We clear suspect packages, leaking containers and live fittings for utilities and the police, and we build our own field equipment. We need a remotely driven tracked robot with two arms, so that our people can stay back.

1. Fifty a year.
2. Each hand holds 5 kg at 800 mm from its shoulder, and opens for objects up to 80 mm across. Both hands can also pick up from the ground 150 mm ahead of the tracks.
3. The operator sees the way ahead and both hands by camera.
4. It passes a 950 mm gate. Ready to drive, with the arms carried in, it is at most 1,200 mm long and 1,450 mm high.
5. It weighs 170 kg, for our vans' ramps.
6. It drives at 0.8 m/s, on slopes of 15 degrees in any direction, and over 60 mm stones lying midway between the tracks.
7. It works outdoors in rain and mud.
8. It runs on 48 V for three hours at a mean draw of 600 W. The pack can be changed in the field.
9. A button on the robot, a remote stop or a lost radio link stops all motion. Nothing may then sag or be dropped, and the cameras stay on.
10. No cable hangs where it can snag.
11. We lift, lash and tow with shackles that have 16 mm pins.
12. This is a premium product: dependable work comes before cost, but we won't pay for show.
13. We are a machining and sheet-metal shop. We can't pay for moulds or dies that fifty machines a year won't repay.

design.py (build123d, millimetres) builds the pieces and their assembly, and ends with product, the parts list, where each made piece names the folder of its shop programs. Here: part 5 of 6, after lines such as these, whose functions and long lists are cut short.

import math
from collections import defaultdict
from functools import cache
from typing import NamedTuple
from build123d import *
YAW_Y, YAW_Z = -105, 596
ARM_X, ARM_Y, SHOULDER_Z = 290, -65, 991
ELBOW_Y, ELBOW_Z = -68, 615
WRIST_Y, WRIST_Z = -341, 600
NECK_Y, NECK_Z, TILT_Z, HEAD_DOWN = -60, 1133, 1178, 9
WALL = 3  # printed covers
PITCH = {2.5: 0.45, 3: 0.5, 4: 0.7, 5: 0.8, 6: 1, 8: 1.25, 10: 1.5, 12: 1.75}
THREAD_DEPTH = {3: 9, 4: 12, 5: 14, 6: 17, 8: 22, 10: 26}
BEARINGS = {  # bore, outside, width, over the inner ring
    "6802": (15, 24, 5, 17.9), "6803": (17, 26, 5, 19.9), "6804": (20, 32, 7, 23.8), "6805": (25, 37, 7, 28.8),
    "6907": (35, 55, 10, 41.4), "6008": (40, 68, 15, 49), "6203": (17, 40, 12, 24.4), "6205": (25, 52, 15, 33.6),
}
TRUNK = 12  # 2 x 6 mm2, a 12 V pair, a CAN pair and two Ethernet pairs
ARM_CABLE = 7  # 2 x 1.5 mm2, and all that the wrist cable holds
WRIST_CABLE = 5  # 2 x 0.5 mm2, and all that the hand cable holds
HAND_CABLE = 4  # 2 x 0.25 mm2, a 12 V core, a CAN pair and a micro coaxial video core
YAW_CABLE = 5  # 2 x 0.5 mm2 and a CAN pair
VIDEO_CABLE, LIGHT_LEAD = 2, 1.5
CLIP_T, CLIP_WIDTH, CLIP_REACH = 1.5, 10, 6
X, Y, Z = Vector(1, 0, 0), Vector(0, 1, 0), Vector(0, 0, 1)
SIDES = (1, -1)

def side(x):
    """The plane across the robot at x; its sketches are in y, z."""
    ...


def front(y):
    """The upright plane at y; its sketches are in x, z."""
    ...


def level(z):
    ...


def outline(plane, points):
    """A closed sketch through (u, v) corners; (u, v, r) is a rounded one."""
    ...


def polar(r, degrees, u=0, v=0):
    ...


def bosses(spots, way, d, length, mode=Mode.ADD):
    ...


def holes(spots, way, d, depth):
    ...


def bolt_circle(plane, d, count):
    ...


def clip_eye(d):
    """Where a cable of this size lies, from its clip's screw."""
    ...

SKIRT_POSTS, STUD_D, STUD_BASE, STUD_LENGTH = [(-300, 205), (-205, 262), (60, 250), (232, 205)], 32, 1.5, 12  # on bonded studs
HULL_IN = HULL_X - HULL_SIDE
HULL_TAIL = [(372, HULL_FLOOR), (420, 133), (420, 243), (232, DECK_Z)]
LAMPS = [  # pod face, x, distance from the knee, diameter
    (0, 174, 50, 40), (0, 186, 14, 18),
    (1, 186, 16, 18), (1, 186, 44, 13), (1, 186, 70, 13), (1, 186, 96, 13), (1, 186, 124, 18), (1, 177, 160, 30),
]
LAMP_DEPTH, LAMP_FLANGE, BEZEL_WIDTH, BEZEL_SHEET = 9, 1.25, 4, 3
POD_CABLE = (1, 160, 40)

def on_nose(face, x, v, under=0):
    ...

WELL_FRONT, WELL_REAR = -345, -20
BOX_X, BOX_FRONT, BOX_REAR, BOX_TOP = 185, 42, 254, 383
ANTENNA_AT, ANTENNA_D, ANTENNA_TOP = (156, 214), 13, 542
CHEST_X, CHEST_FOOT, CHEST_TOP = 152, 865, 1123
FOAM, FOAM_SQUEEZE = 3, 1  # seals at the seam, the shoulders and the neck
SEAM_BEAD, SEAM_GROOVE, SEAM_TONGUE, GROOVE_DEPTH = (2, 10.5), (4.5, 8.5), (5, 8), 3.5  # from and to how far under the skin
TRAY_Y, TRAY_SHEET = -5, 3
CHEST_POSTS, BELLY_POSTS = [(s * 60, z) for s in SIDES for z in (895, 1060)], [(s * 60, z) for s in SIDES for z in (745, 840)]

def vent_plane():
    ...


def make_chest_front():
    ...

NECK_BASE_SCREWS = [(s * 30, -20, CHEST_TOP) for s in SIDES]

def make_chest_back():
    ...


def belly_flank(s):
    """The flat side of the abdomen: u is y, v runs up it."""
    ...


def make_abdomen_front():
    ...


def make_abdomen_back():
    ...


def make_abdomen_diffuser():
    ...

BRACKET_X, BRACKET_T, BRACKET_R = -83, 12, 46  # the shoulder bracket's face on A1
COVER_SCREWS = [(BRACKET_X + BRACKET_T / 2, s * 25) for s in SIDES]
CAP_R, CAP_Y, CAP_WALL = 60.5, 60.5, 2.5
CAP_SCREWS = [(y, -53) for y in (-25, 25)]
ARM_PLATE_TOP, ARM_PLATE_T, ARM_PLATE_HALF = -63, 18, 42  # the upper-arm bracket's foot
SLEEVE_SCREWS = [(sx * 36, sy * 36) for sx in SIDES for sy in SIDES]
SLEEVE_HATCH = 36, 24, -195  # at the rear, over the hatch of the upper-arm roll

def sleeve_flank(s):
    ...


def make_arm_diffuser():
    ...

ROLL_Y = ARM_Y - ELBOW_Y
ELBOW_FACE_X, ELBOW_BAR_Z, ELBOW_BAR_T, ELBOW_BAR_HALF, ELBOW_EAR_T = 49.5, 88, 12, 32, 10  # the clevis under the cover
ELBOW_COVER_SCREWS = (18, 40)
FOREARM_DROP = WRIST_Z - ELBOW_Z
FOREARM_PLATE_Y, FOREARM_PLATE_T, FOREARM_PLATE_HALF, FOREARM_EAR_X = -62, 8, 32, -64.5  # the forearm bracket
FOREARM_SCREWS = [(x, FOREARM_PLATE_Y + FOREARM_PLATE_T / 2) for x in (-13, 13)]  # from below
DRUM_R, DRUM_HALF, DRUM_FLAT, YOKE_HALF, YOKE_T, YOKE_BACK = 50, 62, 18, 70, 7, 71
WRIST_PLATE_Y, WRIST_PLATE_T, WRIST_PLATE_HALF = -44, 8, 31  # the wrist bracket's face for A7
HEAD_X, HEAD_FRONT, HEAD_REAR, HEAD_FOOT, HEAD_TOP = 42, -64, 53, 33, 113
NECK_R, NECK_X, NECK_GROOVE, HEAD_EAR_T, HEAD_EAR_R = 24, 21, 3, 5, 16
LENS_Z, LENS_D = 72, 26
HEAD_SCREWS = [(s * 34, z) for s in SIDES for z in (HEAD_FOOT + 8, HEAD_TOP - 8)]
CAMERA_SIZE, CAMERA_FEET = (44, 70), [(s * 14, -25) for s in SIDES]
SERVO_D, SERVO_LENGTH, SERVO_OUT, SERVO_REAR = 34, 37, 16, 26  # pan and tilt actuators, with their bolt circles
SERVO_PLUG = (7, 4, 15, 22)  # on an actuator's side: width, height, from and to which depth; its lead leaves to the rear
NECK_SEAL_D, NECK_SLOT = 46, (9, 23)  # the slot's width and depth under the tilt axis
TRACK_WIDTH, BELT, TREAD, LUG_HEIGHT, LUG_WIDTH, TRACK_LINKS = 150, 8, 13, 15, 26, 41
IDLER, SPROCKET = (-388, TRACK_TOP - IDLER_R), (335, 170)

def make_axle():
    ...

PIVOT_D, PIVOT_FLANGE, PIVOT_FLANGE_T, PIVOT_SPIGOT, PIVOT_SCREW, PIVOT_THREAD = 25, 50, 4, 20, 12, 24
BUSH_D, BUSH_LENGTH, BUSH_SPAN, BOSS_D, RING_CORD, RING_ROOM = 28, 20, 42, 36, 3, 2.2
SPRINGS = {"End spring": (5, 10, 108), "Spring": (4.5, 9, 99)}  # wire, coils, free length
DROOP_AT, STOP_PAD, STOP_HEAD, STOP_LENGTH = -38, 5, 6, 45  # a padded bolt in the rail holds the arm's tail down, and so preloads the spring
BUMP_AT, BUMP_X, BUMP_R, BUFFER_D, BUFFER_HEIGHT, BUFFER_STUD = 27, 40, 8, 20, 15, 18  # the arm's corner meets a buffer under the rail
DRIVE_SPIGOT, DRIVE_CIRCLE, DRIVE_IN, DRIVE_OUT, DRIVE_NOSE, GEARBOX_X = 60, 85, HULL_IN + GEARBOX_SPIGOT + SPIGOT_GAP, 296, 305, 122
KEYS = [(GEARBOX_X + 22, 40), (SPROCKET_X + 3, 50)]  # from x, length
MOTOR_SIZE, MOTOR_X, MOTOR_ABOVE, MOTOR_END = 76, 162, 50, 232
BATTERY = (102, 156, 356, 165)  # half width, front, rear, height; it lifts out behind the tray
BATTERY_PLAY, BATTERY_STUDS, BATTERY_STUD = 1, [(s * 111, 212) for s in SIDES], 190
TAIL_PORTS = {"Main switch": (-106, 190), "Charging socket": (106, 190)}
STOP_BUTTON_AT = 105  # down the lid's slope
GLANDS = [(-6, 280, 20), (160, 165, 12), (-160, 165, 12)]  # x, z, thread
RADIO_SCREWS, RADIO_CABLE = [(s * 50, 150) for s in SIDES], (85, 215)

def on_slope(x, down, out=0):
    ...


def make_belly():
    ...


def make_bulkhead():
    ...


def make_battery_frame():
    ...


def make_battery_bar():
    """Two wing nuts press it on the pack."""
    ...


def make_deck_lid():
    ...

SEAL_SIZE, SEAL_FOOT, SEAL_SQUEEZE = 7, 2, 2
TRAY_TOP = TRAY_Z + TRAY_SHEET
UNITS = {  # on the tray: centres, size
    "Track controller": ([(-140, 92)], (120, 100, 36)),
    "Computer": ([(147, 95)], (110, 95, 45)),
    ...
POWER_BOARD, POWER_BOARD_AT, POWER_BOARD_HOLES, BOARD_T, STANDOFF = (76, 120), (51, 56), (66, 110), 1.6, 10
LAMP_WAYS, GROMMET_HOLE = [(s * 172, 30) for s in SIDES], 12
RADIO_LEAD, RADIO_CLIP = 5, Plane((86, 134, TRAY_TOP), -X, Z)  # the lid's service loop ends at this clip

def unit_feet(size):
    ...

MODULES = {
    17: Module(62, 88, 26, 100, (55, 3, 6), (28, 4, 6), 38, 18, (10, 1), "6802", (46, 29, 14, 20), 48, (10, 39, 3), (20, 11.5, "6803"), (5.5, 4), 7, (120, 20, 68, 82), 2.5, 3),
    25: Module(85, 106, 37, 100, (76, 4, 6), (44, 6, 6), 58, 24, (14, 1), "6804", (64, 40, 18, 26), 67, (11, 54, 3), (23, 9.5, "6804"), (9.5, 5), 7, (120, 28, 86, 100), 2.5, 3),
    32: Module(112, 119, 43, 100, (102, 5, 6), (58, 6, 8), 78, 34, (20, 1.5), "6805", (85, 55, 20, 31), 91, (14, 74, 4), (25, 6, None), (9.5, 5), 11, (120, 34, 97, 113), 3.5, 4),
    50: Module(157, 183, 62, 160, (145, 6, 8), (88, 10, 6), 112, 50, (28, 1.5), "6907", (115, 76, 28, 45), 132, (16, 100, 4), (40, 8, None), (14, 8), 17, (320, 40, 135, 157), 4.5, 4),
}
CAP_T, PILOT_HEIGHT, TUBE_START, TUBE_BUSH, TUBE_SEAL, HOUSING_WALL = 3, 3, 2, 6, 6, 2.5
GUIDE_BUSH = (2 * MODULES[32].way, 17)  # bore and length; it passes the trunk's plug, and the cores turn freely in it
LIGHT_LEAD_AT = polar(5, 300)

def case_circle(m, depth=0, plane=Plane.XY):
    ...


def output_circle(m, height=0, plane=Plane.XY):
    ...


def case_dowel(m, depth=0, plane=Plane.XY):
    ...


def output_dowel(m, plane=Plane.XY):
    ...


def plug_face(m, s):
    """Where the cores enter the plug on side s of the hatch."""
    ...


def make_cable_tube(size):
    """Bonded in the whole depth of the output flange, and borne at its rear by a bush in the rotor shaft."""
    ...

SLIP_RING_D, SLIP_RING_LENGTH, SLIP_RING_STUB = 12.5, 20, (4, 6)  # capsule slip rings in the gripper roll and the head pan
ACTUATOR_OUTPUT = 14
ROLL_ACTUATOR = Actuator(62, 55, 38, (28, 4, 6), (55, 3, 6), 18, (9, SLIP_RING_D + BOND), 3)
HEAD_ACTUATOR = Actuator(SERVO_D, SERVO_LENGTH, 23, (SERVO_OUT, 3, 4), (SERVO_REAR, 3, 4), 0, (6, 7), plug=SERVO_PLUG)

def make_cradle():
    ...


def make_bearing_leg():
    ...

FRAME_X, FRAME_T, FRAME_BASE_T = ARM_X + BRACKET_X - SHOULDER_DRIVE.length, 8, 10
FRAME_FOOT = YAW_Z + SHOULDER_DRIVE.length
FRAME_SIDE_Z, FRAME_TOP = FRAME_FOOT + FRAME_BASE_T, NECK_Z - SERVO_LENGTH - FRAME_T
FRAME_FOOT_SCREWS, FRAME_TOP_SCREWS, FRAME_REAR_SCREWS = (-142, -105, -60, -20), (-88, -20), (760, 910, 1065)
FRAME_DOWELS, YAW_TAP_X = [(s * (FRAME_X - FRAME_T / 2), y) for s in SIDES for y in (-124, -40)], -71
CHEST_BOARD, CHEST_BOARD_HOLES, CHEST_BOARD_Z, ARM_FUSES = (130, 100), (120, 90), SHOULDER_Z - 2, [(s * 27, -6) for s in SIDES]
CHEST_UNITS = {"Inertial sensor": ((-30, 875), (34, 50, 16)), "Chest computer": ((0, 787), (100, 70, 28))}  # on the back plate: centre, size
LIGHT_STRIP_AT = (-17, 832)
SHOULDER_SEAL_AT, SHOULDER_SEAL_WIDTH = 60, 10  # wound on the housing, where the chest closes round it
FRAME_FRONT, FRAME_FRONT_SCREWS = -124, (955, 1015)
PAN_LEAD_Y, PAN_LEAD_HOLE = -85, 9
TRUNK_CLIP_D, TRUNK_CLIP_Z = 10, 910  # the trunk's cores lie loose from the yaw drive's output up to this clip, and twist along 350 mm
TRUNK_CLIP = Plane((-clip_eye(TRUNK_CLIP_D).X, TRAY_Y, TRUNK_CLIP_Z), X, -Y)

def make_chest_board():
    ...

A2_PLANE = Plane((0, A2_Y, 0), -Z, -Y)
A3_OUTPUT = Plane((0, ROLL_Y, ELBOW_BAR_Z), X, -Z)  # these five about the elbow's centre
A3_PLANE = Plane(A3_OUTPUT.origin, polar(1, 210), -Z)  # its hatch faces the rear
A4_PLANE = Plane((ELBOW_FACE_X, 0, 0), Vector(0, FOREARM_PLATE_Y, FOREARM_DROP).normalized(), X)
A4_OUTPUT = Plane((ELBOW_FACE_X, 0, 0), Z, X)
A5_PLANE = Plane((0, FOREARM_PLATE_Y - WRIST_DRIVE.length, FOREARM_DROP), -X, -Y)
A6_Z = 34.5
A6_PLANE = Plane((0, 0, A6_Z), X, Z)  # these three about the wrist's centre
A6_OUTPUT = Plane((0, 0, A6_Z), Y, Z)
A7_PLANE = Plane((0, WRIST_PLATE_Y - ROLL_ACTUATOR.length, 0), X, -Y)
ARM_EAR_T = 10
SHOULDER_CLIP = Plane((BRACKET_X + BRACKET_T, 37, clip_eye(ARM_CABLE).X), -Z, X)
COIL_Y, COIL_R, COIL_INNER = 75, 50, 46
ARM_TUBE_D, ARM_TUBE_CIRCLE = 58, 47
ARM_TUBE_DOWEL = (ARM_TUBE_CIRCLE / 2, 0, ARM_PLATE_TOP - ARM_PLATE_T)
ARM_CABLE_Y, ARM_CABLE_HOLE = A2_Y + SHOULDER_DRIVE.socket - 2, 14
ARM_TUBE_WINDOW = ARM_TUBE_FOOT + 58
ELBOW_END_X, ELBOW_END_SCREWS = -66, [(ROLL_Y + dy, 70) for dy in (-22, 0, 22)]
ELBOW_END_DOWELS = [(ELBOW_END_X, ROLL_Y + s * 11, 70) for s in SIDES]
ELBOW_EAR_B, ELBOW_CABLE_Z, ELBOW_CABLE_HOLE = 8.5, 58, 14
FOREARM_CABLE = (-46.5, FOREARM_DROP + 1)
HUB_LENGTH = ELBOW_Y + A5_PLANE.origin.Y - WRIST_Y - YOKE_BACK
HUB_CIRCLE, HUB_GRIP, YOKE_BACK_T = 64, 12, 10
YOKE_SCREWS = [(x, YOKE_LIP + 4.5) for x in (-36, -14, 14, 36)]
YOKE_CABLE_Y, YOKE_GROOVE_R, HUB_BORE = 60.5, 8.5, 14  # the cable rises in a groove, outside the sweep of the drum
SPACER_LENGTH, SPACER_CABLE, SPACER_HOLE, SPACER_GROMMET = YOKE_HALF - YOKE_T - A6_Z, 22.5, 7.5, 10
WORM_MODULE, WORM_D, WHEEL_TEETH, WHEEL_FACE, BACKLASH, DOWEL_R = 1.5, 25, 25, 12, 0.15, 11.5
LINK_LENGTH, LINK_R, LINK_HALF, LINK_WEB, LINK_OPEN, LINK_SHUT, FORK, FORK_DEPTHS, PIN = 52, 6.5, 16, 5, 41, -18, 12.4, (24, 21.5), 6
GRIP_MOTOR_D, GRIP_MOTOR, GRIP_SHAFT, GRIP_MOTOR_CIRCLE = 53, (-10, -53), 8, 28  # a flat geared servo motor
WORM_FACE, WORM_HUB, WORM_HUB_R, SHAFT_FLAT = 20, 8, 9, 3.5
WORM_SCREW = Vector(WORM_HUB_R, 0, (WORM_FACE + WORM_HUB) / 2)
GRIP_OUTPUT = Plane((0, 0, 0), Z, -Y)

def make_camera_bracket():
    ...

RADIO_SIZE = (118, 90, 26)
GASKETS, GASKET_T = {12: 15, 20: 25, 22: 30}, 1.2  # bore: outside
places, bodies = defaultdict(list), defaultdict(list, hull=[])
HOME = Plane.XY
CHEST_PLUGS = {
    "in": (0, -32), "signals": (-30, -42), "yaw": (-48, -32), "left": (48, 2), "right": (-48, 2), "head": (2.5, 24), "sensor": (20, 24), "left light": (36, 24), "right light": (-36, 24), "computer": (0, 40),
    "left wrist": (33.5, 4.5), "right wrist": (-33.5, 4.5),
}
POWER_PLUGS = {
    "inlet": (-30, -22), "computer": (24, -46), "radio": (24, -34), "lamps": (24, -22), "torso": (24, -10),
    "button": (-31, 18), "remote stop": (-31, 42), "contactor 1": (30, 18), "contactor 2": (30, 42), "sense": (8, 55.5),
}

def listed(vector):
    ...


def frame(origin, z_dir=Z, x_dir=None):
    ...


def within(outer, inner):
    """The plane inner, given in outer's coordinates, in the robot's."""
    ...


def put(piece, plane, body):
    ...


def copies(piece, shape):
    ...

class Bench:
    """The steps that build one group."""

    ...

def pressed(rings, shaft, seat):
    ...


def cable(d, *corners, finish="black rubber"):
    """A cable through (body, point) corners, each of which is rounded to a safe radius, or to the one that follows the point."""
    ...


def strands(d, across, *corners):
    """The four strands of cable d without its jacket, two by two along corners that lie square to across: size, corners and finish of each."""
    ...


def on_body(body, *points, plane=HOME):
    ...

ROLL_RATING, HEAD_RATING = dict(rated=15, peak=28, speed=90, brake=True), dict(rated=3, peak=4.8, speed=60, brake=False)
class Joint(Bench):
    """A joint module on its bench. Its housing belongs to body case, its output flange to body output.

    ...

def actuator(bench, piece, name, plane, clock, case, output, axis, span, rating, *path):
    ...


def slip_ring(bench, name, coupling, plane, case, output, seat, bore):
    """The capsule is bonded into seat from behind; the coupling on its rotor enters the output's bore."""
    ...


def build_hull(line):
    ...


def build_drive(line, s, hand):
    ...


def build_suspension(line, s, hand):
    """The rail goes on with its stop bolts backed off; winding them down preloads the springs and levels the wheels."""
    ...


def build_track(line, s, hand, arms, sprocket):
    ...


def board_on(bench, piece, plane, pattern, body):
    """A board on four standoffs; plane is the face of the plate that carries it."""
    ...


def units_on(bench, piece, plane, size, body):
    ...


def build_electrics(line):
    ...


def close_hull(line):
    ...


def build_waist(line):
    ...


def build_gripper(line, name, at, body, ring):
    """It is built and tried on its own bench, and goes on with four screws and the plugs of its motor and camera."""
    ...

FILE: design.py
def build_arm(line, s, name, a1):
    shoulder, upper, elbow, forearm, yoke, wrist, hand = (f"{name} {link}" for link in ("shoulder", "upper arm", "elbow clevis", "forearm", "wrist yoke", "wrist drum", "gripper"))
    at_shoulder, at_elbow, at_wrist = (frame((s * ARM_X, y, z), Z, X) for y, z in ((ARM_Y, SHOULDER_Z), (ELBOW_Y, ELBOW_Z), (WRIST_Y, WRIST_Z)))
    outward, bracket_at = frame(at_shoulder.origin, Z, X * s), frame(at_shoulder.origin, Z * s, X * s)
    a2 = Joint(f"{name} shoulder roll", 32, within(at_shoulder, A2_PLANE), upper, shoulder, ("rear", "side"), within(bracket_at, A2_PLANE))
    a3 = Joint(f"{name} upper-arm roll", 25, within(at_elbow, A3_PLANE), upper, elbow, ("rear", "tube"), within(at_elbow, A3_OUTPUT))
    a4 = Joint(f"{name} elbow", 25, within(at_elbow, A4_PLANE), forearm, elbow, ("tube", "side"), within(at_elbow, A4_OUTPUT))
    a5 = Joint(f"{name} forearm roll", 17, within(at_elbow, A5_PLANE), forearm, yoke, ("side", "tube"))
    a6 = Joint(f"{name} wrist bend", 17, within(at_wrist, A6_PLANE), wrist, yoke, ("tube", "side"), within(at_wrist, A6_OUTPUT), "Hand grommet")
    a1.drives("torso", -X, (-45, 150))
    a2.drives(shoulder, -Y * s, (-10, 100))
    a3.drives(upper, Z * s, (-120, 120))
    a4.drives(elbow, -X, (-110, 20))
    a5.drives(forearm, Y * s, (-170, 170))
    a6.drives(yoke, Z * s, (-90, 90))
    # wrist
    drum, a7 = Bench(wrist), within(at_wrist, A7_PLANE)
    drum.add("Wrist bracket", at_wrist, wrist)
    roll = Bench(f"{name} roll actuator")
    case, flange = actuator(roll, "Roll actuator", f"{name} gripper roll", a7, Z, wrist, hand, Y * s, (-180, 180), ROLL_RATING)
    roll.dowels(ROLL_ACTUATOR.dowel, wrist, a7, case_dowel(ROLL_ACTUATOR, ROLL_ACTUATOR.length), -Z, case, how="glue")
    roll.dowels(ROLL_ACTUATOR.dowel, hand, within(frame(a7.origin, Z, X), GRIP_OUTPUT), output_dowel(ROLL_ACTUATOR), Z, flange, how="glue")
    ring_rear, ring_front = slip_ring(roll, f"{name} gripper", "Roll coupling", a7.offset(-ACTUATOR_OUTPUT - 1), wrist, hand, case, flange)
    drum.take(roll, -Y * 20)
    drum.screws(wrist, a7, case_circle(ROLL_ACTUATOR, ROLL_ACTUATOR.length + WRIST_PLATE_T), Z, 3, WRIST_PLATE_T)
    drum.take(a6, Z * 110)
    a6.bolt_case(drum, WRIST_PLATE_T - 3.2)
    drum.add("Wrist drum", at_wrist, wrist, -Y * 160)
    for side_way in SIDES:
        drum.screws(wrist, at_wrist, [(side_way * 37, WRIST_PLATE_Y + WRIST_PLATE_T / 2, 0)], -X * side_way, 4, 37 - WRIST_PLATE_HALF)
    # forearm
    lower = Bench(forearm)
    bracket = lower.add("Forearm bracket", at_elbow, forearm)
    lower.grommet(forearm, within(at_elbow, frame((FOREARM_CABLE[0], FOREARM_PLATE_Y, FOREARM_CABLE[1]), -Y)), GROMMET_HOLE, FOREARM_PLATE_T, bracket)
    a5.wind("Light band 53", a5.plane.offset(-52), forearm, a5.housing)
    lower.take(a5, -Y * 30)
    a5.bolt_case(lower, FOREARM_PLATE_T)
    lower.take(a4, X * 110)
    a4.bolt_case(lower, FOREARM_PLATE_T - 4.2)
    shell = lower.add("Forearm shell", at_elbow, forearm, -Y * 220)
    lower.screws(forearm, at_elbow, [(x, y, FOREARM_DROP - FOREARM_PLATE_HALF - 4) for x, y in FOREARM_SCREWS], Z, 4, 4, 6)
    lower.add("Forearm ring", at_elbow, forearm, -Y * 15, join=(shell, "glue"))
    hub = lower.add("Wrist hub", a5.plane, yoke, -Y * 60)
    a5.bolt_output(lower, HUB_GRIP)
    lower.dowels(3, yoke, a5.plane, [(HUB_CIRCLE / 2, 0, HUB_LENGTH)], Z, hub)
    fork = lower.add("Wrist yoke", at_wrist, yoke, -Y * 20)
    lower.screws(yoke, at_wrist, bolt_circle(front(YOKE_BACK - YOKE_BACK_T), HUB_CIRCLE, 4), Y, 5, YOKE_BACK_T, 7)
    lower.take(drum, Z * 150)
    pressed(lower.bearing("6803", at_wrist.offset(-YOKE_HALF), wrist, yoke, -Z * 12), a6.cap, fork)
    spacer = lower.add("Wrist spacer", a6.output_plane, yoke, Z * 40)
    lower.add("Spacer grommet", within(a6.output_plane, frame((19, 0, SPACER_CABLE), -X)), yoke, a6.output_plane.x_dir * 12, join=(spacer, "press"))
    lower.add("Wrist ear", at_wrist, yoke, Z * 15)
    a6.bolt_output(lower, YOKE_HALF - 4.2 - A6_Z)
    lower.screws(yoke, at_wrist, [(x, y, YOKE_HALF - 4.2) for x, y in YOKE_SCREWS], -Z, 4, YOKE_T - 4.2)
    build_gripper(lower, name, frame(a7.origin, Z, X), hand, ring_front)
    # upper arm
    arm = Bench(f"{name} arm")
    tube = arm.add("Upper-arm tube", at_shoulder, upper)
    arm.wind("Light band 40", at_shoulder.offset(ARM_TUBE_WINDOW - 22), upper, tube)
    arm.dowels(3, upper, at_shoulder, [ARM_TUBE_DOWEL], Z, tube)
    arm.take(a3, -Z * 30)
    a3.bolt_case(arm, 7)
    bracket = arm.add("Upper-arm bracket", at_shoulder, upper, Z * 20)
    arm.grommet(upper, within(at_shoulder, frame((0, ARM_CABLE_Y, ARM_PLATE_TOP - ARM_PLATE_T), -Z)), ARM_CABLE_HOLE, ARM_PLATE_T, bracket)
    arm.screws(upper, at_shoulder, bolt_circle(level(ARM_PLATE_TOP), ARM_TUBE_CIRCLE, 6), -Z, 5, ARM_PLATE_T, 12)
    sleeve = Bench(f"{name} upper-arm shell")
    shell = sleeve.add("Upper-arm shell", at_shoulder, upper)
    for way in SIDES:
        sleeve.add("Arm diffuser", within(at_shoulder, sleeve_flank(way)).offset(-WALL * (way > 0)), upper, X * way * 10, join=(shell, "glue"))
    sleeve.add("Sleeve plug", at_shoulder, upper, Y * 15, join=(shell, "press"))
    sleeve.add("Upper-arm ring", at_shoulder, upper, -Z * 15, join=(shell, "glue"))
    arm.take(sleeve, -Z * 260)
    arm.tapping(upper, at_shoulder, [(x, y, ARM_PLATE_TOP) for x, y in SLEEVE_SCREWS], -Z, 25)
    arm.take(a2, -Y * 130)
    a2.bolt_case(arm, ARM_EAR_T)
    bracket = arm.add("Elbow bracket", at_elbow, elbow, -Z * 20)
    arm.grommet(elbow, within(at_elbow, frame((ELBOW_FACE_X, 0, ELBOW_CABLE_Z), -X)), ELBOW_CABLE_HOLE, ELBOW_EAR_T, bracket)
    a3.bolt_output(arm, ELBOW_BAR_T)
    arm.dowels(3, elbow, at_elbow, ELBOW_END_DOWELS, -X, bracket)
    rings = lower.bearing("6804", frame(at_elbow.origin + X * ELBOW_END_X, -X), forearm, elbow, -X * 12)
    arm.take(lower, -X * 5, -Z * 120)
    a4.bolt_output(arm, ELBOW_EAR_T)
    pressed(rings, a4.cap, arm.add("Elbow ear", at_elbow, elbow, -X * 20))
    arm.screws(elbow, at_elbow, [(ELBOW_END_X - 3, y, z) for y, z in ELBOW_END_SCREWS], X, 5, 3)
    for way, half in zip(SIDES, ("Left", "Right")):
        arm.add(f"{half} elbow cover", at_elbow, elbow, X * way * 90)
        arm.screws(elbow, at_elbow, [(way * x, ROLL_Y + ELBOW_BAR_HALF + 4, ELBOW_BAR_Z - ELBOW_BAR_T / 2) for x in ELBOW_COVER_SCREWS], -Y, 4, 4)
    # onto the torso
    line.add("Shoulder bracket", bracket_at, shoulder, X * s * 20)
    a1.bolt_output(line, BRACKET_T)
    line.clip(shoulder, within(bracket_at, SHOULDER_CLIP), ARM_CABLE, BRACKET_T - 2)
    line.take(arm, Y * 5, X * s * 260)
    a2.bolt_output(line, BRACKET_T - 6.5)
    line.add("Shoulder cap", outward, upper, X * s * 80)
    line.tapping(upper, outward, [(CAP_R, y, z) for y, z in CAP_SCREWS], -X, 9.5)
    line.add("Shoulder cover", outward, shoulder, Z * 140)
    line.screws(shoulder, outward, [(x, y, BRACKET_R + 4) for x, y in COVER_SCREWS], -Z, 4, 4)
    # the cable, from drive to drive
    x = SHOULDER_CLIP.from_local_coords(clip_eye(ARM_CABLE)).X
    coil = lambda body, u, v, *radius: (body, at_shoulder.from_local_coords((s * u, COIL_Y, v)), *radius)
    cable(ARM_CABLE, a1.front_plug(ARM_CABLE), *on_body(shoulder, (x, 0, 0), plane=bracket_at), coil(shoulder, x, 0), coil(shoulder, x, -COIL_R, 28), coil(shoulder, COIL_R, -COIL_R, COIL_R),
          coil(upper, COIL_R, COIL_R, COIL_R), coil(upper, -COIL_INNER, COIL_R, 24), coil(upper, -COIL_INNER, 0, 24), coil(upper, 0, 0), a2.rear_plug(ARM_CABLE))
    down = (0, ARM_CABLE_Y, ARM_TUBE_WINDOW + 11), (0, 0, ARM_TUBE_WINDOW - 11)
    cable(ARM_CABLE, a2.side_plug(ARM_CABLE), a2.off_port(56), *on_body(upper, (0, ARM_CABLE_Y, ARM_PLATE_TOP - 6), *down, plane=at_shoulder), a3.rear_plug(ARM_CABLE))
    # the light bands hang on the 12 V core
    lead, top = at_shoulder.to_local_coords(a3.plane.from_local_coords(LIGHT_LEAD_AT)), ARM_TUBE_WINDOW - 2
    cable(LIGHT_LEAD, *on_body(upper, plug_face(a3.m, a3.near) - Z * 2, (*LIGHT_LEAD_AT, -a3.m.socket - 2), plane=a3.plane),
          *on_body(upper, (lead.X, lead.Y, top - 14), (5.5, 8, top), (5.5, 28, top), (5.5, 28, top - 14), (5.5, 21, top - 14), plane=at_shoulder))
    cable(LIGHT_LEAD, *on_body(forearm, (a5.m.d / 2 + 3, 0, WRIST_CABLE / 2 - a5.m.socket), (a5.m.d / 2 + 3, 0, -47), (28, 0, -47), plane=a5.plane))
    cable(ARM_CABLE, a3.front_plug(ARM_CABLE), *on_body(elbow, (0, ROLL_Y, ELBOW_CABLE_Z + 4), (70, 0, ELBOW_CABLE_Z + 1.5), (70, 0, 0), plane=at_elbow), a4.front_plug(ARM_CABLE))
    turn = FOREARM_CABLE[0] - 1, a5.off_port(0)[1].Y - ELBOW_Y, FOREARM_DROP
    cable(WRIST_CABLE, a4.side_plug(WRIST_CABLE), a4.off_port(52), *on_body(forearm, turn, plane=at_elbow), a5.side_plug(WRIST_CABLE))
    height = A6_Z + SPACER_CABLE + 0.4
    cable(WRIST_CABLE, a5.front_plug(WRIST_CABLE), *on_body(yoke, (0, YOKE_CABLE_Y, 0), (0, YOKE_CABLE_Y, height), (0, 0, height), plane=at_wrist), a6.front_plug(WRIST_CABLE))
    cable(HAND_CABLE, a6.side_plug(HAND_CABLE), a6.off_port(44), *on_body(wrist, (33, -27, -8.5), (0, -31.5, -8.5), (0, WRIST_PLATE_Y, -8.5), plane=at_wrist))
    cable(2.5, *on_body(wrist, (0, WRIST_PLATE_Y, -5), plane=at_wrist), ring_rear)
    cable(3, ring_front, (hand, a7.offset(-GRIP_MOTOR[0]).origin))


def build_head(line):
    pan, at_neck = frame((0, NECK_Y, NECK_Z), Z, X), frame((0, NECK_Y, TILT_Z), Z, X)
    at_head = Plane(at_neck.location * Rot(HEAD_DOWN, 0, 0))
    neck = line.add("Neck", at_neck, "neck", Z * 20)
    line.fit([put("Washer M3", frame(seat), "neck") for seat in output_circle(HEAD_ACTUATOR, 5, pan)], Z * 70)
    line.screws("neck", pan, output_circle(HEAD_ACTUATOR, 5.5), -Z, 3, 5.5)
    tilt = frame(at_neck.origin + X * (NECK_X + 1), X, Y)
    actuator(line, "Head actuator", "head tilt", tilt, at_head.y_dir, "neck", "head", X, (-45 - HEAD_DOWN, 60 - HEAD_DOWN), HEAD_RATING, X * 45)
    grip = NECK_X + 1 - SERVO_LENGTH + NECK_X - 3.2
    line.screws("neck", tilt, case_circle(HEAD_ACTUATOR, SERVO_LENGTH + grip), Z, 3, grip, 7.5)
    bench = Bench("head")
    box = bench.add("Head box", at_head, "head")
    bench.add("Head window", within(at_head, frame((0, HEAD_FRONT + 1, LENS_Z), -Y)), "head", -at_head.y_dir * 10, join=(box, "glue"))
    bench.add("Head camera", at_head, "head", at_head.y_dir * 120)
    bench.screws("head", at_head, [(x, y, HEAD_FOOT + 4) for x, y in CAMERA_FEET], Z, 3, LENS_Z - CAMERA_SIZE[0] / 2 - HEAD_FOOT - 4)
    bench.add("Head back", at_head, "head", at_head.y_dir * 20)
    bench.tapping("head", at_head, [(x, HEAD_REAR + WALL, z) for x, z in HEAD_SCREWS], -Y)
    line.take(bench, Z * 60)
    line.screws("head", at_head, bolt_circle(side(NECK_X + 1 + HEAD_EAR_T), SERVO_OUT, 4), -X, 3, HEAD_EAR_T)
    line.add("Pin 6x12", frame(at_neck.origin - X * (NECK_X + 1 + HEAD_EAR_T + 0.5), X), "neck", -X * 15, join=(neck, "glue"))
    rotor, groove = pan.offset(SLIP_RING_STUB[1] - SERVO_LENGTH).origin, (SERVO_D + 1 + NECK_GROOVE) / 2
    under = -SERVO_D / 2 - SERVO_PLUG[1] / 2
    cable(3, ("neck", rotor), ("neck", pan.origin))
    for y, finish in ((0, "red rubber"), (-1.8, "black rubber")):  # plus with one CAN core, minus with the other; their bow reaches to the slot's mouth
        cable(1.8, *on_body("neck", (0, y, NECK_Z - TILT_Z), (0, y, -41), (-15.5, y, under), (NECK_X + 1 - SERVO_PLUG[3], y, under), plane=at_neck), finish=finish)
    around = [(0, 2.3, NECK_Z - TILT_Z), (0, 2.3, -26.5), *[(0, *polar(groove + 0.3, angle)) for angle in (-30, 0, 30)]]
    loop = [(0, 0, 27), (0, 0, 43), (0, 40, 43), (0, 40, LENS_Z), (0, HEAD_FRONT + 14 + CAMERA_SIZE[1], LENS_Z)]  # it slides through the head's floor as that tilts
    cable(VIDEO_CABLE, *on_body("neck", *around, plane=at_neck), *on_body("head", *loop, plane=at_head))


def build_torso(line, yaw):
    bench, shoulders = Bench("torso frame"), []
    base = bench.add("Torso base", HOME, "torso")
    bench.dowels(3, "torso", HOME, [(*p, FRAME_SIDE_Z) for p in FRAME_DOWELS], Z, base)
    bench.grommet("torso", frame((YAW_TAP_X, YAW_Y, FRAME_SIDE_Z)), GROMMET_HOLE, FRAME_BASE_T, base)
    for s, name in zip(SIDES, ("left", "right")):
        face = Vector(s * (ARM_X + BRACKET_X), ARM_Y, SHOULDER_Z)
        a1 = Joint(f"{name} shoulder pitch", 32, frame(face, X * s, Z), "torso", f"{name} shoulder", ("rear", "tube"), frame(face, X * s, Z * s))
        cheek = Bench(f"{name} torso side")
        plate = cheek.add("Torso side", frame((s * (FRAME_X - FRAME_T / 2), 0, 0), Z, X), "torso")
        cheek.add("Light strip", frame((s * FRAME_X, *LIGHT_STRIP_AT), X * s, Y), "torso", X * s * 10, join=(plate, "glue"))
        a1.wind("Shoulder seal", a1.plane.offset(-SHOULDER_SEAL_AT), "torso", a1.housing)
        cheek.take(a1, X * s * 20)
        a1.bolt_case(cheek, FRAME_T)
        bench.take(cheek, Z * 30)
        shoulders.append(a1)
    bench.screws("torso", HOME, [(s * (FRAME_X - FRAME_T / 2), y, FRAME_FOOT) for s in SIDES for y in FRAME_FOOT_SCREWS], Z, 4, FRAME_BASE_T, 6)
    line.take(bench, Z * 30)
    yaw.bolt_case(line, FRAME_BASE_T)
    back, board = Bench("torso back"), frame((0, TRAY_Y, CHEST_BOARD_Z), -Y, X)
    back.add("Torso back", HOME, "torso")
    board_on(back, "Chest board", board, CHEST_BOARD_HOLES, "torso")
    for piece, ((x, z), size) in CHEST_UNITS.items():
        units_on(back, piece, frame((x, TRAY_Y, z), -Y, X), size, "torso")
    back.clip("torso", TRUNK_CLIP, TRUNK_CLIP_D, TRAY_SHEET + 4)
    line.take(back, Y * 60)
    line.screws("torso", HOME, [(s * (FRAME_X - FRAME_T / 2), TRAY_Y + TRAY_SHEET, z) for s in SIDES for z in FRAME_REAR_SCREWS], -Y, 4, TRAY_SHEET)
    top, pan = Bench("torso top"), frame((0, NECK_Y, NECK_Z), Z, X)
    plate = top.add("Torso top", HOME, "torso")
    top.grommet("torso", frame((0, PAN_LEAD_Y, FRAME_TOP + FRAME_T)), PAN_LEAD_HOLE, FRAME_T, plate)
    _, flange = actuator(top, "Head actuator", "head pan", pan, X, "torso", "neck", Z, (-170, 170), HEAD_RATING, Z * 20)
    top.screws("torso", pan, case_circle(HEAD_ACTUATOR, SERVO_LENGTH + FRAME_T), Z, 3, FRAME_T)
    ring_rear, _ = slip_ring(top, "head", "Pan coupling", pan.offset(-SERVO_LENGTH), "torso", "neck", plate, flange)
    line.take(top, Z * 30)
    line.screws("torso", HOME, [(s * (FRAME_X - FRAME_T / 2), y, FRAME_TOP + FRAME_T) for s in SIDES for y in FRAME_TOP_SCREWS], -Z, 4, FRAME_T)
    line.add("Torso front", HOME, "torso", -Y * 20)
    line.screws("torso", HOME, [(s * (FRAME_X - FRAME_T / 2), FRAME_FRONT - TRAY_SHEET, z) for s in SIDES for z in FRAME_FRONT_SCREWS], Y, 4, TRAY_SHEET, 9)
    for part, posts in (("Abdomen", BELLY_POSTS), ("Chest", CHEST_POSTS)):
        for half, way in (("front", -Y), ("back", Y)):
            bench = Bench(f"{part.lower()} {half}")
            shell = bench.add(f"{part} {half}", HOME, "torso")
            for s in SIDES:
                if part == "Chest":
                    bench.add("Lower chest diffuser" if half == "front" else "Upper chest diffuser", side(s * CHEST_X - WALL * (s > 0)), "torso", X * s * 10, join=(shell, "glue"))
                if part == "Chest" and half == "back":
                    bench.add("Seam seal", frame((0, ARM_Y + GROOVE_DEPTH - FOAM / 2, 0), Z, X * s), "torso", -Y * 10, join=(shell, "glue"))
                if part == "Chest" and half == "front":
                    vent = frame(*[Vector(s * v.X, v.Y, v.Z) * k for v, k in ((vent_plane().origin, 1), (vent_plane().z_dir, s), (vent_plane().x_dir, 1))])
                    bench.add("Vent diffuser", vent.offset(-2 * WALL if s > 0 else WALL), "torso", -vent.z_dir * s * 4, Y * 90, join=(shell, "glue"))
                elif half == "front":
                    bench.add("Abdomen diffuser", belly_flank(s).offset(-WALL * (s > 0)), "torso", belly_flank(s).z_dir * s * 10, join=(shell, "glue"))
            line.take(bench, way * 220) if len(bench.steps) > 1 else line.fit(shell, way * 120)
        line.tapping("torso", HOME, [(x, TRAY_Y + TRAY_SHEET + 3, z) for x, z in posts], -Y, 19)
        if part == "Chest":
            line.add("Neck seal", frame((0, NECK_Y, CHEST_TOP)), "torso", Z * 20)
            line.add("Neck base", HOME, "torso", Z * 30)
            line.tapping("torso", HOME, [(x, y, z + 4) for x, y, z in NECK_BASE_SCREWS], -Z)
    wire_torso(yaw, shoulders, ring_rear)
    return shoulders

def wire_torso(yaw, shoulders, ring_rear):
    face = TRAY_Y - STANDOFF - BOARD_T
    plug = lambda name, y=face: Vector(CHEST_PLUGS[name][0], y, CHEST_BOARD_Z + CHEST_PLUGS[name][1])
    run = lambda d, *points: cable(d, *on_body("torso", *points))
    (sensor_x, sensor_z), sensor = CHEST_UNITS["Inertial sensor"]
    (_, computer_z), computer = CHEST_UNITS["Chest computer"]
    computer_top, eye, inlet = computer_z + computer[1] / 2, TRUNK_CLIP.from_local_coords(clip_eye(TRUNK_CLIP_D)), CHEST_BOARD_Z - CHEST_BOARD[1] / 2
    video = lambda x: [(x, -50, computer_z + 18), (x, TRAY_Y - computer[2], computer_z + 18)]
    loose = strands(TRUNK, X, yaw.on_axis(TUBE_START + TUBE_SEAL, "hip"), *on_body("torso", (0, YAW_Y, 775), eye - Z * 22, eye))
    ends = ([(2, eye.Y - 2, 921), (5, -22, 931), (5, -22, inlet)], [(-2, eye.Y - 2, 921), (-5, -22, 931), (-5, -22, inlet)],  # plus and minus
            [(2, eye.Y + 2, 929), (38, -13, 929), (38, -13, computer_top)],  # Ethernet
            [(-2, eye.Y + 2, 929), (-24, -14, 929), (-30, -48, 917), plug("signals", -48), plug("signals")])  # 12 V and CAN
    for (core, corners, finish), end in zip(sorted(loose, key=lambda strand: (round(strand[1][-1][1].Y), -strand[1][-1][1].X)), ends):
        cable(core, *corners, *on_body("torso", *end), finish=finish)
    cable(YAW_CABLE, *on_body("torso", plug("yaw"), plug("yaw", -45), (YAW_TAP_X, -70, 935), (YAW_TAP_X, YAW_Y, 770)), yaw.off_port(-YAW_TAP_X), yaw.side_plug(YAW_CABLE))
    for s, a1, name in zip(SIDES, shoulders, ("left", "right")):
        fork = plug(name, -42)  # the arm cable's jacket ends here, and its cores part three ways
        cable(ARM_CABLE, *on_body("torso", fork, plug(name, ARM_Y)), a1.rear_plug(ARM_CABLE))
        run(WRIST_CABLE, plug(name), fork)  # 48 V, 12 V and CAN to the board
        run(2.5, plug(f"{name} wrist"), plug(f"{name} wrist", -27), plug(name, -37) - X * s * 2.2, fork - X * s * 2.2)  # the wrist's and the hand's 48 V to their own plug
        run(VIDEO_CABLE, fork - Z * 2.5, plug(name, -35.8) - Z * 2.5, plug(name, -35.8) - Z * 22, (s * 42, -50, 940), *video(s * 42))  # and the video core to the computer
        light, (y, _) = f"{name} light", LIGHT_STRIP_AT
        run(2, plug(light), plug(light, -56), (plug(light).X, -56, 905), (s * (FRAME_X + 12), -56, 905), (s * (FRAME_X + 12), y, 905), (s * (FRAME_X + 2.5), y, 905))
    ring = ring_rear[1]
    cable(3, *on_body("torso", plug("head"), plug("head", NECK_Y)), ring_rear)
    run(VIDEO_CABLE, ring - X * 4, ring + (-4, 0, -15), (-18, -50, 1040), *video(-18))
    socket = Vector(0, NECK_Y - SERVO_D / 2 - SERVO_PLUG[1] / 2, NECK_Z - SERVO_PLUG[3])
    run(2, ring - Y * 5, ring + (0, -5, -10), (0, PAN_LEAD_Y, ring.Z - 10), (0, PAN_LEAD_Y, socket.Z - 12), socket - Z * 3, socket)  # a branch to the pan actuator
    run(3, plug("sensor"), plug("sensor", -52), (20, -52, 912), (sensor_x, -30, 912), (sensor_x, -13, 912), (sensor_x, -13, sensor_z + sensor[1] / 2))
    run(4, plug("computer"), plug("computer", -70), (14, -70, 870), (26, -19, 850), (26, -19, computer_top))


def wire_hull():
    top, heavy = TRAY_TOP + STANDOFF + BOARD_T, {"finish": "red rubber"}
    plug = lambda name, z=top, pin=0: (POWER_BOARD_AT[0] + POWER_PLUGS[name][0] + pin, POWER_BOARD_AT[1] + POWER_PLUGS[name][1], z)
    run = lambda d, *points, **more: cable(d, *on_body("hull", *points), **more)
    (switch, port_z), (socket, _), rear = *TAIL_PORTS.values(), HULL_TAIL[2][0] - 33
    x, z, inside, lane = *GLANDS[0][:2], WELL_REAR + 7, (BATTERY[0] + GEARBOX_X) / 2
    # 48 V; the pack's leads end in its plug, and the others keep out of its way up
    run(9, (-30, 184, 274), (-82, 184, 274), (-82, 235, 274), (-lane, 285, 262), (-lane, 345, port_z + 5), (switch, rear, port_z + 5), **heavy)  # pack to main switch
    run(9, (switch, rear, port_z - 5), (-lane, 335, port_z - 5), (-lane, 262, 272), (-lane, 225, 319), (-lane, 132, 319), (-7, 132, 319), (-7, 132, 289), **heavy)  # on to the main fuse
    for start, end in (((-19, 110, 277), (-32, 110, 277)), ((-52, 97.5, 280), (-52, 86.5, 280)), ((-72, 64, 280), (-80, 64, 280))):  # through both contactors to the track controller
        run(9, start, end, **heavy)
    run(5, (-32, 55, 277), (-19, 55, 277), **heavy)  # and to the bus fuse
    run(9, (-30, 172, 274), (-92, 172, 274), (-92, 142, 274))  # minus, to the track controller
    run(5, (10, 175, 286), (10, 175, 304), (10, 40, 304), (x + 8, 8, z), (x + 8, inside, z))  # and to the trunk
    run(5, (socket, rear, port_z - 5), (lane, 335, port_z - 5), (lane, 262, 272), (lane, 225, 318), (lane, 135, 318), (58, 135, 318), (58, 135, 287), **heavy)  # charging socket to its fuse
    run(5, (36, 145, 277), (36, 175, 277), (18, 175, 277), **heavy)  # and on to the pack
    run(5, (socket, rear, port_z + 5), (lane, 345, port_z + 5), (lane, 285, 262), (82, 235, 274), (82, 184, 274), (18, 184, 274))  # the charging socket's minus, back to the pack
    run(2.5, (-7, 92, 289), (-7, 92, 299), (-25, 80, 299), (-25, 40, 299), (-40, 20, 299), (-40, 20, 287), **heavy)  # main fuse to logic fuse
    run(2.5, (-77, 20, 277), (-87, 20, 277), **heavy)  # and on to the converter
    run(2.5, (-120, 25, 287), (-120, 25, 311), (-120, 55, 311), (-120, 55, 301))  # its minus
    motor_x, motor_top = MOTOR_X + 20, SPROCKET[1] + MOTOR_ABOVE + MOTOR_SIZE / 2
    run(8, (-motor_x, 142, 288), (-motor_x, 235, 288), (-motor_x, 235, motor_top))
    run(8, (-100, 68, 301), (-100, 68, 328), (motor_x, 68, 328), (motor_x, 225, 328), (motor_x, 225, motor_top))
    # 12 V, the stop circuit and data
    run(3, (-100, 5, 287), (-100, 5, 309), plug("inlet", 309), plug("inlet"))
    run(3, plug("computer"), plug("computer", 292), (110, 10, 292), (110, 47.5, 292))
    run(2.5, plug("torso"), plug("torso", 322), (x, 10, 322), (x, 0, z + 7), (x, inside, z + 7))
    run(2.5, (x - 7, inside, z), (x - 7, -2, z), (x - 7, -2, 297), (130, -2, 297), (130, 47.5, 297))  # the trunk's CAN and data pairs, to the computer
    run(3, (100, 55, 310), (100, 55, 321), (-90, 55, 321), (-90, 55, 301))  # CAN to the track controller
    # both leads of the lid lie in loops over the pack, so that the lid can be lifted 300 mm, or laid on a track, before they are unplugged
    run(3, plug("button"), plug("button", 312), (-70, 200, 312), (70, 232, 310), on_slope(70, STOP_BUTTON_AT, -24), on_slope(9.5, STOP_BUTTON_AT, -24))
    for name, y in (("contactor 1", 56), ("contactor 2", 112)):
        run(2.5, plug(name), plug(name, 316), (-40, y, 316), (-40, y, 307))
    run(2.5, plug("sense"), plug("sense", 296), (92, plug("sense")[1], 296))
    (x, y), eye, loop = RADIO_CABLE, RADIO_CLIP.from_local_coords(clip_eye(RADIO_LEAD)), 298
    fork = eye - Y * CLIP_WIDTH / 2
    run(RADIO_LEAD, (RADIO_SIZE[0] / 2, 125, 360), (x, 125, 360), (x, y, 360), (x, y, loop), (-x, y, loop), (-x, 183, loop), (eye.X, 183, loop), eye + Y * 18, fork)  # it parts at its clip:
    run(2, fork + X, fork + (1, -8, 0), fork + (1, -8, 31), fork + (14.5, -8, 31))  # data
    run(2, fork, fork - Y * 8, (fork.X - 3, fork.Y - 8, 306), (66, 40, 306), plug("radio", 306), plug("radio"))  # 12 V
    run(2, fork - X, fork - (1, 8, 0), (fork.X - 7, fork.Y - 8, 302), plug("remote stop", 302), plug("remote stop"))  # and its stop contacts
    run(3, (59, 180, 350), (*ANTENNA_AT, 350), (*ANTENNA_AT, BOX_TOP - 14))
    for s, way, rise in zip(SIDES, LAMP_WAYS, (298, 316)):
        (face, x, v), height = POD_CABLE, GLANDS[1][1]
        run(3, plug("lamps", pin=2.5 * s), plug("lamps", rise, 2.5 * s), (*way, rise), (*way, height), (s * 160, 5, height), (s * 160, -320, height),
            on_nose(face, s * x, v, 45), on_nose(face, s * x, v, 15), on_nose(face, s * 183, 20, 12), on_nose(face, s * 186, 18, LAMP_DEPTH))


def build_robot():
    line = Bench("robot")
    build_hull(line)
    gear = [(build_suspension(line, s, hand), build_drive(line, s, hand)) for s, hand in zip(SIDES, ("Left", "Right"))]
    for s, hand, parts in zip(SIDES, ("Left", "Right"), gear):
        build_track(line, s, hand, *parts)
    build_electrics(line)
    close_hull(line)
    shoulders = build_torso(line, build_waist(line))
    for s, name, a1 in zip(SIDES, ("left", "right"), shoulders):
        build_arm(line, s, name, a1)
    build_head(line)
    wire_hull()
    return line.steps


# ================================================================ what each piece is
ALLOY, HARD_ALLOY, SHEET_ALLOY, NYLON = "aluminium 6061-T6", "aluminium 7075-T6", "aluminium 5052-H32", "PA12"
GRAPHITE, GREY, BLACK, GLOW = "#4b4a4e paint", "#69676c paint", "#232326 paint", "#a8a2ff plastic"
MADE = {  # material and finish: pieces
    (SHEET_ALLOY, GRAPHITE): ["Belly", "Hull side", "Bulkhead", "Floor plate", "Floor rib", "Battery frame", "Front deck", "Deck lid"],
    (SHEET_ALLOY, "aluminium"): ["Tray", "Battery bar", "Torso back", "Torso front"],
    (SHEET_ALLOY, "dark grey anodised aluminium"): ["Sprocket flange"],
    ("ASA", "#48484b plastic"): ["Left skirt", "Right skirt"],
    (NYLON, GREY): ["Left lamp pod", "Right lamp pod", "Left leg cover", "Right leg cover", "Chest front", "Chest back", "Left elbow cover", "Right elbow cover", "Head box", "Head back", "Neck", "Neck base", "Well rim", "Camera bracket"],
    (NYLON, GRAPHITE): ["Hip front", "Hip back", "Abdomen front", "Abdomen back", "Shoulder cover", "Shoulder cap", "Upper-arm shell", "Forearm shell"],
    (NYLON, BLACK): ["Radio box", "Wrist drum", "Drive hood"],
    ("acrylic", GLOW): ["Upper chest diffuser", "Lower chest diffuser", "Vent diffuser", "Abdomen diffuser", "Arm diffuser", "Upper bezel", "Lower bezel"],
    ("resin", GLOW): ["Upper-arm ring", "Forearm ring"],
    ("acrylic", "clear"): ["Head window"],
    (ALLOY, "#232326 anodised aluminium"): [
        "Front panel", "Spring rail", "Roller post", "Idler slide", "Jack block", "Drive housing", "Skirt post", "Post socket", "Idler", "Waist base", "Pedestal", "Cradle", "Trunnion", "Hip cheek", "Hip plate",
        "Shoulder bracket", "Upper-arm bracket", "Upper-arm tube", "Elbow bracket", "Elbow ear", "Forearm bracket", "Wrist spacer",
        *[f"{piece} {size}" for piece in ("Housing", "End cap") for size in MODULES]],
    (ALLOY, "dark grey anodised aluminium"): ["Drive leg", "Bearing leg", "Leg tie", "Wrist hub", "Wrist yoke", "Wrist ear", "Motor bar"],
    (ALLOY, "#7c7c80 anodised aluminium"): ["Road wheel"],
    (ALLOY, "aluminium"): ["Torso base", "Torso side", "Torso top", *[f"Cable tube {size}" for size in MODULES]],
    (HARD_ALLOY, "dark grey anodised aluminium"): ["Left swing arm", "Right swing arm", "Sprocket", "Wrist bracket", "Gripper flange", "Gripper body", "Finger link", "Guide link", "Finger"],
    ("alloy steel 42CrMo4", "nickel"): ["Axle", "Idler axle", "Pivot pin", "Sprocket shaft"],
    ("alloy steel 42CrMo4", "blackened steel"): [f"Rotor shaft {size}" for size in MODULES],
    ("stainless steel 303", "stainless steel"): ["Seal sleeve"],
    ("phosphor bronze", "#38342e blackened bronze"): ["Worm bearing"],
    ("spring steel", BLACK): list(SPRINGS),
    ("rubber NR", "black rubber"): ["Tyre", "Finger pad"],
    ("FR4", "green plastic"): ["Power board", "Chest board"],
}
MODULE_PARTS = {  # motor W and N m, brake N m, drive A; grams of reducer, motor and brake
    17: (100, 0.4, 0.5, 6, 460, 130, 80), 25: (200, 1, 1.2, 10, 1200, 300, 170), 32: (400, 2.1, 2.5, 15, 2400, 600, 360), 50: (750, 5.6, 6, 30, 6900, 1500, 850),
}


def female(spots, way, size, depth=None):
    return [{"male": False, "d": size, "pitch": PITCH[size], "from": listed(p), "to": listed(Vector(p) + way * (depth or THREAD_DEPTH[size]))} for p in spots]


def male(d, pitch, start, end):
    return [{"male": True, "d": d, "pitch": pitch, "from": [0, 0, start], "to": [0, 0, end]}]


def bought(name, grams, finish="steel", threads=(), material=None):
    material = material or ("rubber" if "rubber" in finish else "steel" if "steel" in finish else "aluminium" if "aluminium" in finish else "plastic")
    return {"bought": name, "grams": round(grams, 1), "finish": finish, "material": material, **({"threads": list(threads)} if threads else {})}


def bought_pieces():
    table = {}
    for size, (watts, torque, holding, amps, gear, motor, brake) in MODULE_PARTS.items():
        m = MODULES[size]
        reducer = f"flat strain wave reducer size {size}, {m.ratio}:1, hollow, with crossed roller output bearing"
        frameless = f"frameless brushless motor {m.motor[0]} x {m.motor[2]}, 48 V {watts} W, {torque} N m"
        braking = f"spring-applied brake {holding} N m, 48 V"
        table.update({
            f"Output bearing {size}": bought(reducer, 0.3 * gear, "blackened steel"), f"Circular spline {size}": bought(reducer, 0.28 * gear, "blackened steel"),
            f"Output flange {size}": bought(reducer, 0.26 * gear, threads=female(output_circle(m), -Z, m.output[1])),
            f"Flexspline {size}": bought(reducer, 0.025 * gear), f"Wave generator {size}": bought(reducer, 0.135 * gear),
            f"Lip seal {size}": bought(f"lip seal NBR {m.flange} x {m.flange + 7} x 4", m.flange / 17, "black rubber"),
            f"Cable bush {size}": bought(f"{'slit rubber grommet' if size > 17 else 'rubber plug'} for a {m.tube[0]} mm bore", m.tube[0] / 10, "black rubber"),
            f"Cap plug {size}": bought(f"rubber plug for a {m.tube[0]} mm bore", m.tube[0] / 5, "black rubber"),
            f"Port grommet {size}": bought(f"slit rubber grommet for a {m.port} mm bore", m.port / 20, "black rubber"),
            f"Port plug {size}": bought(f"rubber plug for a {m.port} mm bore", 0.4, "black rubber"),
            f"Hatch plug {size}": bought(f"oblong rubber blanking plug for a {m.hatch[1]} x {m.hatch[3] - m.hatch[2]} hole", m.hatch[1] / 10, "black rubber"),
            f"Tube grommet {size}": bought(f"slit rubber grommet for a {2 * m.way:g} mm bore", m.way / 7, "black rubber"),
            f"Tube plug {size}": bought(f"rubber plug for a {2 * m.way:g} mm bore", m.way / 4, "black rubber"),
            f"Tube bush {size}": bought(f"PTFE-lined plain bush {m.tube[0]} x {m.tube[0] + 2} x {TUBE_BUSH}", m.tube[0] / 7, "bronze", material="bronze"),
            f"Stator {size}": bought(frameless, 0.72 * motor, "copper", material="steel"), f"Rotor {size}": bought(frameless, 0.28 * motor),
            f"Brake {size}": bought(braking, 0.88 * brake, "zinc steel"), f"Brake disc {size}": bought(braking, 0.12 * brake),
            f"Motor encoder {size}": bought(f"magnetic encoder ring, absolute, bore {m.seat - 1}", m.seat / 2, "blackened steel"),
            f"Output encoder {size}": bought(f"magnetic encoder ring, absolute, bore {m.tube[0]}", m.seat / 7, "blackened steel"),
            f"Servo drive {size}": bought(f"ring-shaped servo drive 48 V {amps} A, CAN, with encoder read heads, brake output and two keyed bus sockets with a coaxial way, wired through pin for pin, with their flat plugs", 0.008 * m.room ** 2, "green plastic"),
        })
    track_drive = "geared track motor, 65 N m at its output: brushless 48 V 750 W with encoder, holding brake with hand release, and right-angle gearbox 30:1"
    roll, head = "hollow servo actuator 48 V 60 W, strain wave 100:1, with drive, absolute encoder and brake", "hollow geared servo actuator 48 V 10 W, 100:1, with drive and absolute encoder"
    grip = "flat geared servo motor 53 mm, brushless 48 V 40 W, planetary gearbox 10:1, 2.5 N m, with drive and encoder"
    capsule, thrust = "capsule slip ring 12.5 mm, 12 ways of 2 A, for CAN and coaxial video", "thrust ball bearing F8-16M, 8 x 16 x 5"
    for s, hand in zip(SIDES, ("Left", "Right")):
        table[f"{hand} track gearmotor"] = bought(track_drive, 5360, "grey aluminium", female(bolt_circle(side(s * HULL_IN), DRIVE_CIRCLE, 4), -X * s, 8))
    for piece, a, name, grams in (("Roll actuator", ROLL_ACTUATOR, roll, 560), ("Head actuator", HEAD_ACTUATOR, head, 130)):
        table[piece] = bought(name, 0.8 * grams, "black aluminium", female(case_circle(a, a.length), Z, a.case[1]))
        table[piece + " output"] = bought(name, 0.2 * grams, threads=female(output_circle(a), -Z, a.output[1]))
    sizes = {"Radio": RADIO_SIZE, **{piece: size for piece, (_, size) in {**UNITS, **CHEST_UNITS}.items()}}
    for piece, name, grams in (
            ("Track controller", "dual brushless motor controller 48 V 2 x 40 A, CAN, with brake outputs and regeneration clamp", 550),
            ("Computer", "fanless computer 12 V 25 W with Ethernet, two CAN ports, digital inputs and 12 V digital outputs of 100 mA", 520),
            ("Chest computer", "fanless computer 12 V 12 W with Ethernet, three CAN ports and three coaxial video inputs", 190),
            ("Converter", "DC-DC converter 48 V to 12 V 150 W", 130),
            ("Contactor", "sealed DC contactor 150 A, coil 12 V 3 W, with mirror contact and precharge", 180),
            ("Main fuse", "fuse holder with 125 A 58 V fuse", 60), ("Bus fuse", "fuse holder with 50 A 58 V fuse", 40),
            ("Charge fuse", "fuse holder with 25 A 58 V fuse", 40), ("Logic fuse", "fuse holder with 5 A 58 V fuse", 40),
            ("Radio", "sealed command and video radio 12 V 12 W, with two stop contacts that open on a remote stop or a lost link", 260),
            ("Inertial sensor", "inertial sensor 9 to 60 V, CAN", 45)):
        table[piece] = bought(name, grams, "black aluminium", female(unit_feet(sizes[piece]), Z, 4))
    for name in BEARINGS:
        listed_size = name not in ("6907", "6008")
        for part, share in (("inner", 0.4), ("outer", 0.6)):
            table[f"Bearing {name} {part}"] = {"bought": f"BEARING {name}"} if listed_size else bought(f"ball bearing {name}-2RS", share * {"6907": 80, "6008": 190}[name])
    for d in {lamp[3] for lamp in LAMPS}:
        table[f"Lamp {d}"] = bought(f"sealed LED lamp {d} mm, 12 V {round(d * d / 600, 1)} W", d * d / 90, "white plastic")
    for thread in (12, 20):
        table[f"Gland M{thread}"] = {"bought": "GLAND M12"} if thread == 12 else bought("cable gland M20 x 1.5 for 8 to 13 mm, IP68", 11, "black plastic", male(thread, 1.5, 0, -8))
        table[f"Gland nut M{thread}"] = bought(f"gland lock nut M{thread} x 1.5", 2, "black plastic", [{"male": False, "d": thread, "pitch": 1.5, "from": [0, 0, 0], "to": [0, 0, 4]}])
    table.update({
        "Gearmotor hub": bought(track_drive, 740), "Gripper gearmotor shaft": bought(grip, 20),
        "Gripper gearmotor": bought(grip, 220, "black aluminium", female(bolt_circle(Plane.XY, GRIP_MOTOR_CIRCLE, 4), -Z, 3)),
        "Thrust shaft ring": bought(thrust, 2.5), "Thrust housing ring": bought(thrust, 1.5),
        "Worm": bought(f"hardened and ground steel worm, module {WORM_MODULE}, one start, right-hand, bore {GRIP_SHAFT}, with hub, greased", 75, threads=female([WORM_SCREW], -X, 4, WORM_HUB_R - GRIP_SHAFT / 2)),
        "Worm wheel": bought(f"throated bronze worm wheel, module {WORM_MODULE}, {WHEEL_TEETH} teeth, right-hand, bore {PIN}, with a pin hole, greased", 105, "#38342e blackened bronze", material="bronze"),
        "Slip ring": bought(capsule, 6, "black plastic"), "Slip ring rotor": bought(capsule, 1, "black plastic"),
        "Roll coupling": bought("rubber hose 4 x 9, 6 long", 0.4, "black rubber"), "Pan coupling": bought("rubber hose 4 x 6, 28 long", 0.6, "black rubber"),
        "Trunk grommet": bought(f"slit rubber grommet for a {TRUNK} mm cable in a 17 mm bore", 0.8, "black rubber"),
        "Trunk bush": bought("PTFE guide bush {:g} x 20 x {}".format(*GUIDE_BUSH), 3.3, "white plastic", material="PTFE"),
        "Yaw grommet": bought(f"slit rubber grommet for a {YAW_CABLE} mm cable in an 11 mm bore", 0.5, "black rubber"),
        "Hand grommet": bought(f"slit rubber grommet for a {HAND_CABLE} mm cable in a 7 mm bore", 0.2, "black rubber"),
        "Sleeve plug": bought("oblong rubber blanking plug for a {} x {} hole".format(*SLEEVE_HATCH), 5, "black rubber"),
        **{f"Cable clip {d}": bought(f"nylon P-clip for a {d} mm cable, M4", 1.5, "black plastic") for d in (RADIO_LEAD, ARM_CABLE, TRUNK_CLIP_D)},
        "Seam seal": bought(f"self-adhesive EPDM foam sealing strip 4 x {FOAM}, 190 mm", 0.4, "black rubber", material="EPDM foam"),
        "Shoulder seal": bought(f"self-adhesive EPDM foam sealing strip {SHOULDER_SEAL_WIDTH} x {FOAM}, 360 mm", 2, "black rubber", material="EPDM foam"),
        "Neck seal": bought(f"EPDM foam washer {SERVO_D - 1} x {NECK_SEAL_D} x {FOAM}", 0.4, "black rubber", material="EPDM foam"),
        "Stop bolt": bought(f"stop bolt M10 x {STOP_LENGTH} with polyurethane pad", 40, "zinc steel", male(10, 1.5, STOP_PAD + STOP_HEAD + STOP_LENGTH, STOP_PAD + STOP_HEAD)),
        "Buffer": bought(f"rubber buffer {BUFFER_D} x {BUFFER_HEIGHT} with stud M6 x {BUFFER_STUD}", 12, "black rubber", male(6, 1, BUFFER_STUD, 0)),
        "Track": bought(f"corded rubber track {TRACK_WIDTH} x 50 x {TRACK_LINKS}", 6000, "#242426 rubber"),
        "Battery": bought("lithium battery pack 48 V 50 Ah, 130 A, 13 x 10 cells 21700, with protection board, thermistor, plug and handle", 14500, "blue plastic"),
        f"Stud M6x{BATTERY_STUD}": {"bought": f"ROD M6x{BATTERY_STUD}"}, "Wing nut M6": {"bought": "DIN315 M6"},
        "Stop button": bought("emergency stop button 22 mm, two normally closed contacts, IP65", 50, "red plastic", male(22, 1.5, 0, -16)),
        "Main switch": bought("battery isolator switch 22 mm, 150 A 58 V, IP65", 90, "black plastic", male(22, 1.5, 0, -16)),
        "Charging socket": bought("two-pole charging socket 22 mm, 20 A, with cap", 45, "black plastic", male(22, 1.5, 0, -16)),
        "Panel nut": bought("panel nut M22 x 1.5", 4, "black plastic", [{"male": False, "d": 22, "pitch": 1.5, "from": [0, 0, 0], "to": [0, 0, 5]}]),
        "Antenna": bought("glass fibre rod antenna with M8 bulkhead mount", 45, "black plastic", male(8, 1.25, 0, -12)),
        "Head camera": bought("zoom block camera 12 V 4 W, coaxial video", 170, "black plastic", female([(x, y, LENS_Z - CAMERA_SIZE[0] / 2) for x, y in CAMERA_FEET], Z, 3)),
        "Light strip": bought("blue LED strip 48 V 2 W, self-adhesive, 180 mm", 6, "white plastic"),
        **{f"Light band {d}": bought(f"blue LED strip in silicone, 12 V 1 W, self-adhesive, {round(math.pi * d)} mm", 4, "white rubber", material="silicone") for d in (40, 53)},
        "Gripper camera": bought("sealed wide-angle bullet camera 16 mm, 12 V 1 W, coaxial video", 18, "aluminium"),
        "Lid seal": bought(f"self-adhesive EPDM foam sealing strip {SEAL_SIZE} x {SEAL_SIZE}, 1.8 m, glued to a ring", 14, "black rubber", material="EPDM foam"),
        "Shaft seal": bought("double-lip shaft seal NBR 32 x 47 x 7", 12, "black rubber"),
        "Pivot bush": bought(f"wrapped bronze plain bush {PIVOT_D} x {BUSH_D} x {BUSH_LENGTH} with grease pockets, greased", 21, "bronze", material="bronze"),
        "Pivot seal": {"bought": f"ORING {BUSH_D}x{RING_CORD}"},
        "Washer 8x24": bought("washer DIN 9021 M8", 6, "blackened steel"), "Bonding stud": bought("bonding stud M6 x 12 on a 32 mm plate", 12, "stainless steel", male(6, 1, STUD_BASE + STUD_LENGTH, STUD_BASE)),
        **{f"Washer 8x{d}": bought(f"shaft end washer 8.4 x {d} x 2", d * d / 86, "blackened steel") for d in (32, 36)},
        "Washer 13x30": bought("thick washer DIN 7349 M12", 27, "blackened steel"), "Washer 13x37": bought("ground stainless end washer 13 x 37 x 3", 22, "stainless steel"),
        "Standoff M3x10": bought("hexagon standoff M3 x 10, male and female", 2, "brass", male(3, 0.5, 0, -5) + female([(0, 0, STANDOFF)], -Z, 3, 7), "brass"),
        "Spacer grommet": bought(f"slit rubber grommet for a {WRIST_CABLE} mm cable, {SPACER_GROMMET} long", 0.1, "black rubber"), **{f"Nut M{size}": {"bought": f"ISO4032 M{size}"} for size in (8, 10)},
        "Sealing washer M4": bought("bonded seal M4, steel ring with NBR lip", 0.3, "zinc steel"),
        **{f"Gasket {bore}": bought(f"flat EPDM gasket {bore} x {outside} x {GASKET_T}", 0.3, "black rubber") for bore, outside in GASKETS.items()},
        "Washer M3": {"bought": "ISO7089 M3"},
        **{f"Key 8x7x{length}": bought(f"parallel key DIN 6885 A 8 x 7 x {length}", length * 0.4) for _, length in KEYS},
    })
    standards = {"Screw": "ISO4762", "Button screw": "ISO7380", "Bolt": "ISO4017", "Set screw": "ISO4026", "Tapping screw": "TAPPING", "Pin": "ISO2338"}
    for piece in places:
        kind, _, size = piece.split(",")[0].rpartition(" ")
        if kind in standards:
            table[piece] = {"bought": f"{standards[kind]} {size}", "finish": "blackened steel"}  # black zinc plated
        elif kind == "Grommet":
            table[piece] = bought("slit rubber sleeve grommet for a {} mm bore, {} long".format(*size.split("x")), 0.5, "black rubber")
    return {piece: entry for piece, entry in table.items() if piece in places}


def folder(piece):
    return piece.lower().replace(" ", "_").replace("-", "_")


def make_standoff():
    with BuildPart() as part:
        extrude(outline(Plane.XY, [polar(3.2, 60 * k) for k in range(6)]), STANDOFF, Z)
        bosses([(0, 0, 0)], -Z, 3, 5)
        holes([(0, 0, STANDOFF)], -Z, 3, 7)
    return part.part


if __name__ == "__main__":
    order = build_robot()
    assembly = Compound(children=[
        *copies("Abdomen back", make_abdomen_back()),  # Abdomen back
        *copies("Abdomen diffuser", make_abdomen_diffuser()),  # Abdomen diffuser
        *copies("Abdomen front", make_abdomen_front()),  # Abdomen front
        *copies("Arm diffuser", make_arm_diffuser()),  # Arm diffuser
        *copies("Axle", make_axle()),  # Axle
        *copies("Battery bar", make_battery_bar()),  # Battery bar
        *copies("Battery frame", make_battery_frame()),  # Battery frame
        *copies("Bearing leg", make_bearing_leg()),  # Bearing leg
        *copies("Belly", make_belly()),  # Belly
        *copies("Bulkhead", make_bulkhead()),  # Bulkhead
        *copies("Cable tube 17", make_cable_tube(17)),  # Cable tube 17
        *copies("Cable tube 25", make_cable_tube(25)),  # Cable tube 25
        *copies("Cable tube 32", make_cable_tube(32)),  # Cable tube 32
        *copies("Cable tube 50", make_cable_tube(50)),  # Cable tube 50
        *copies("Camera bracket", make_camera_bracket()),  # Camera bracket
        *copies("Chest back", make_chest_back()),  # Chest back
        *copies("Chest board", make_chest_board()),  # Chest board
        *copies("Chest front", make_chest_front()),  # Chest front
        *copies("Cradle", make_cradle()),  # Cradle
        *copies("Deck lid", make_deck_lid()),  # Deck lid
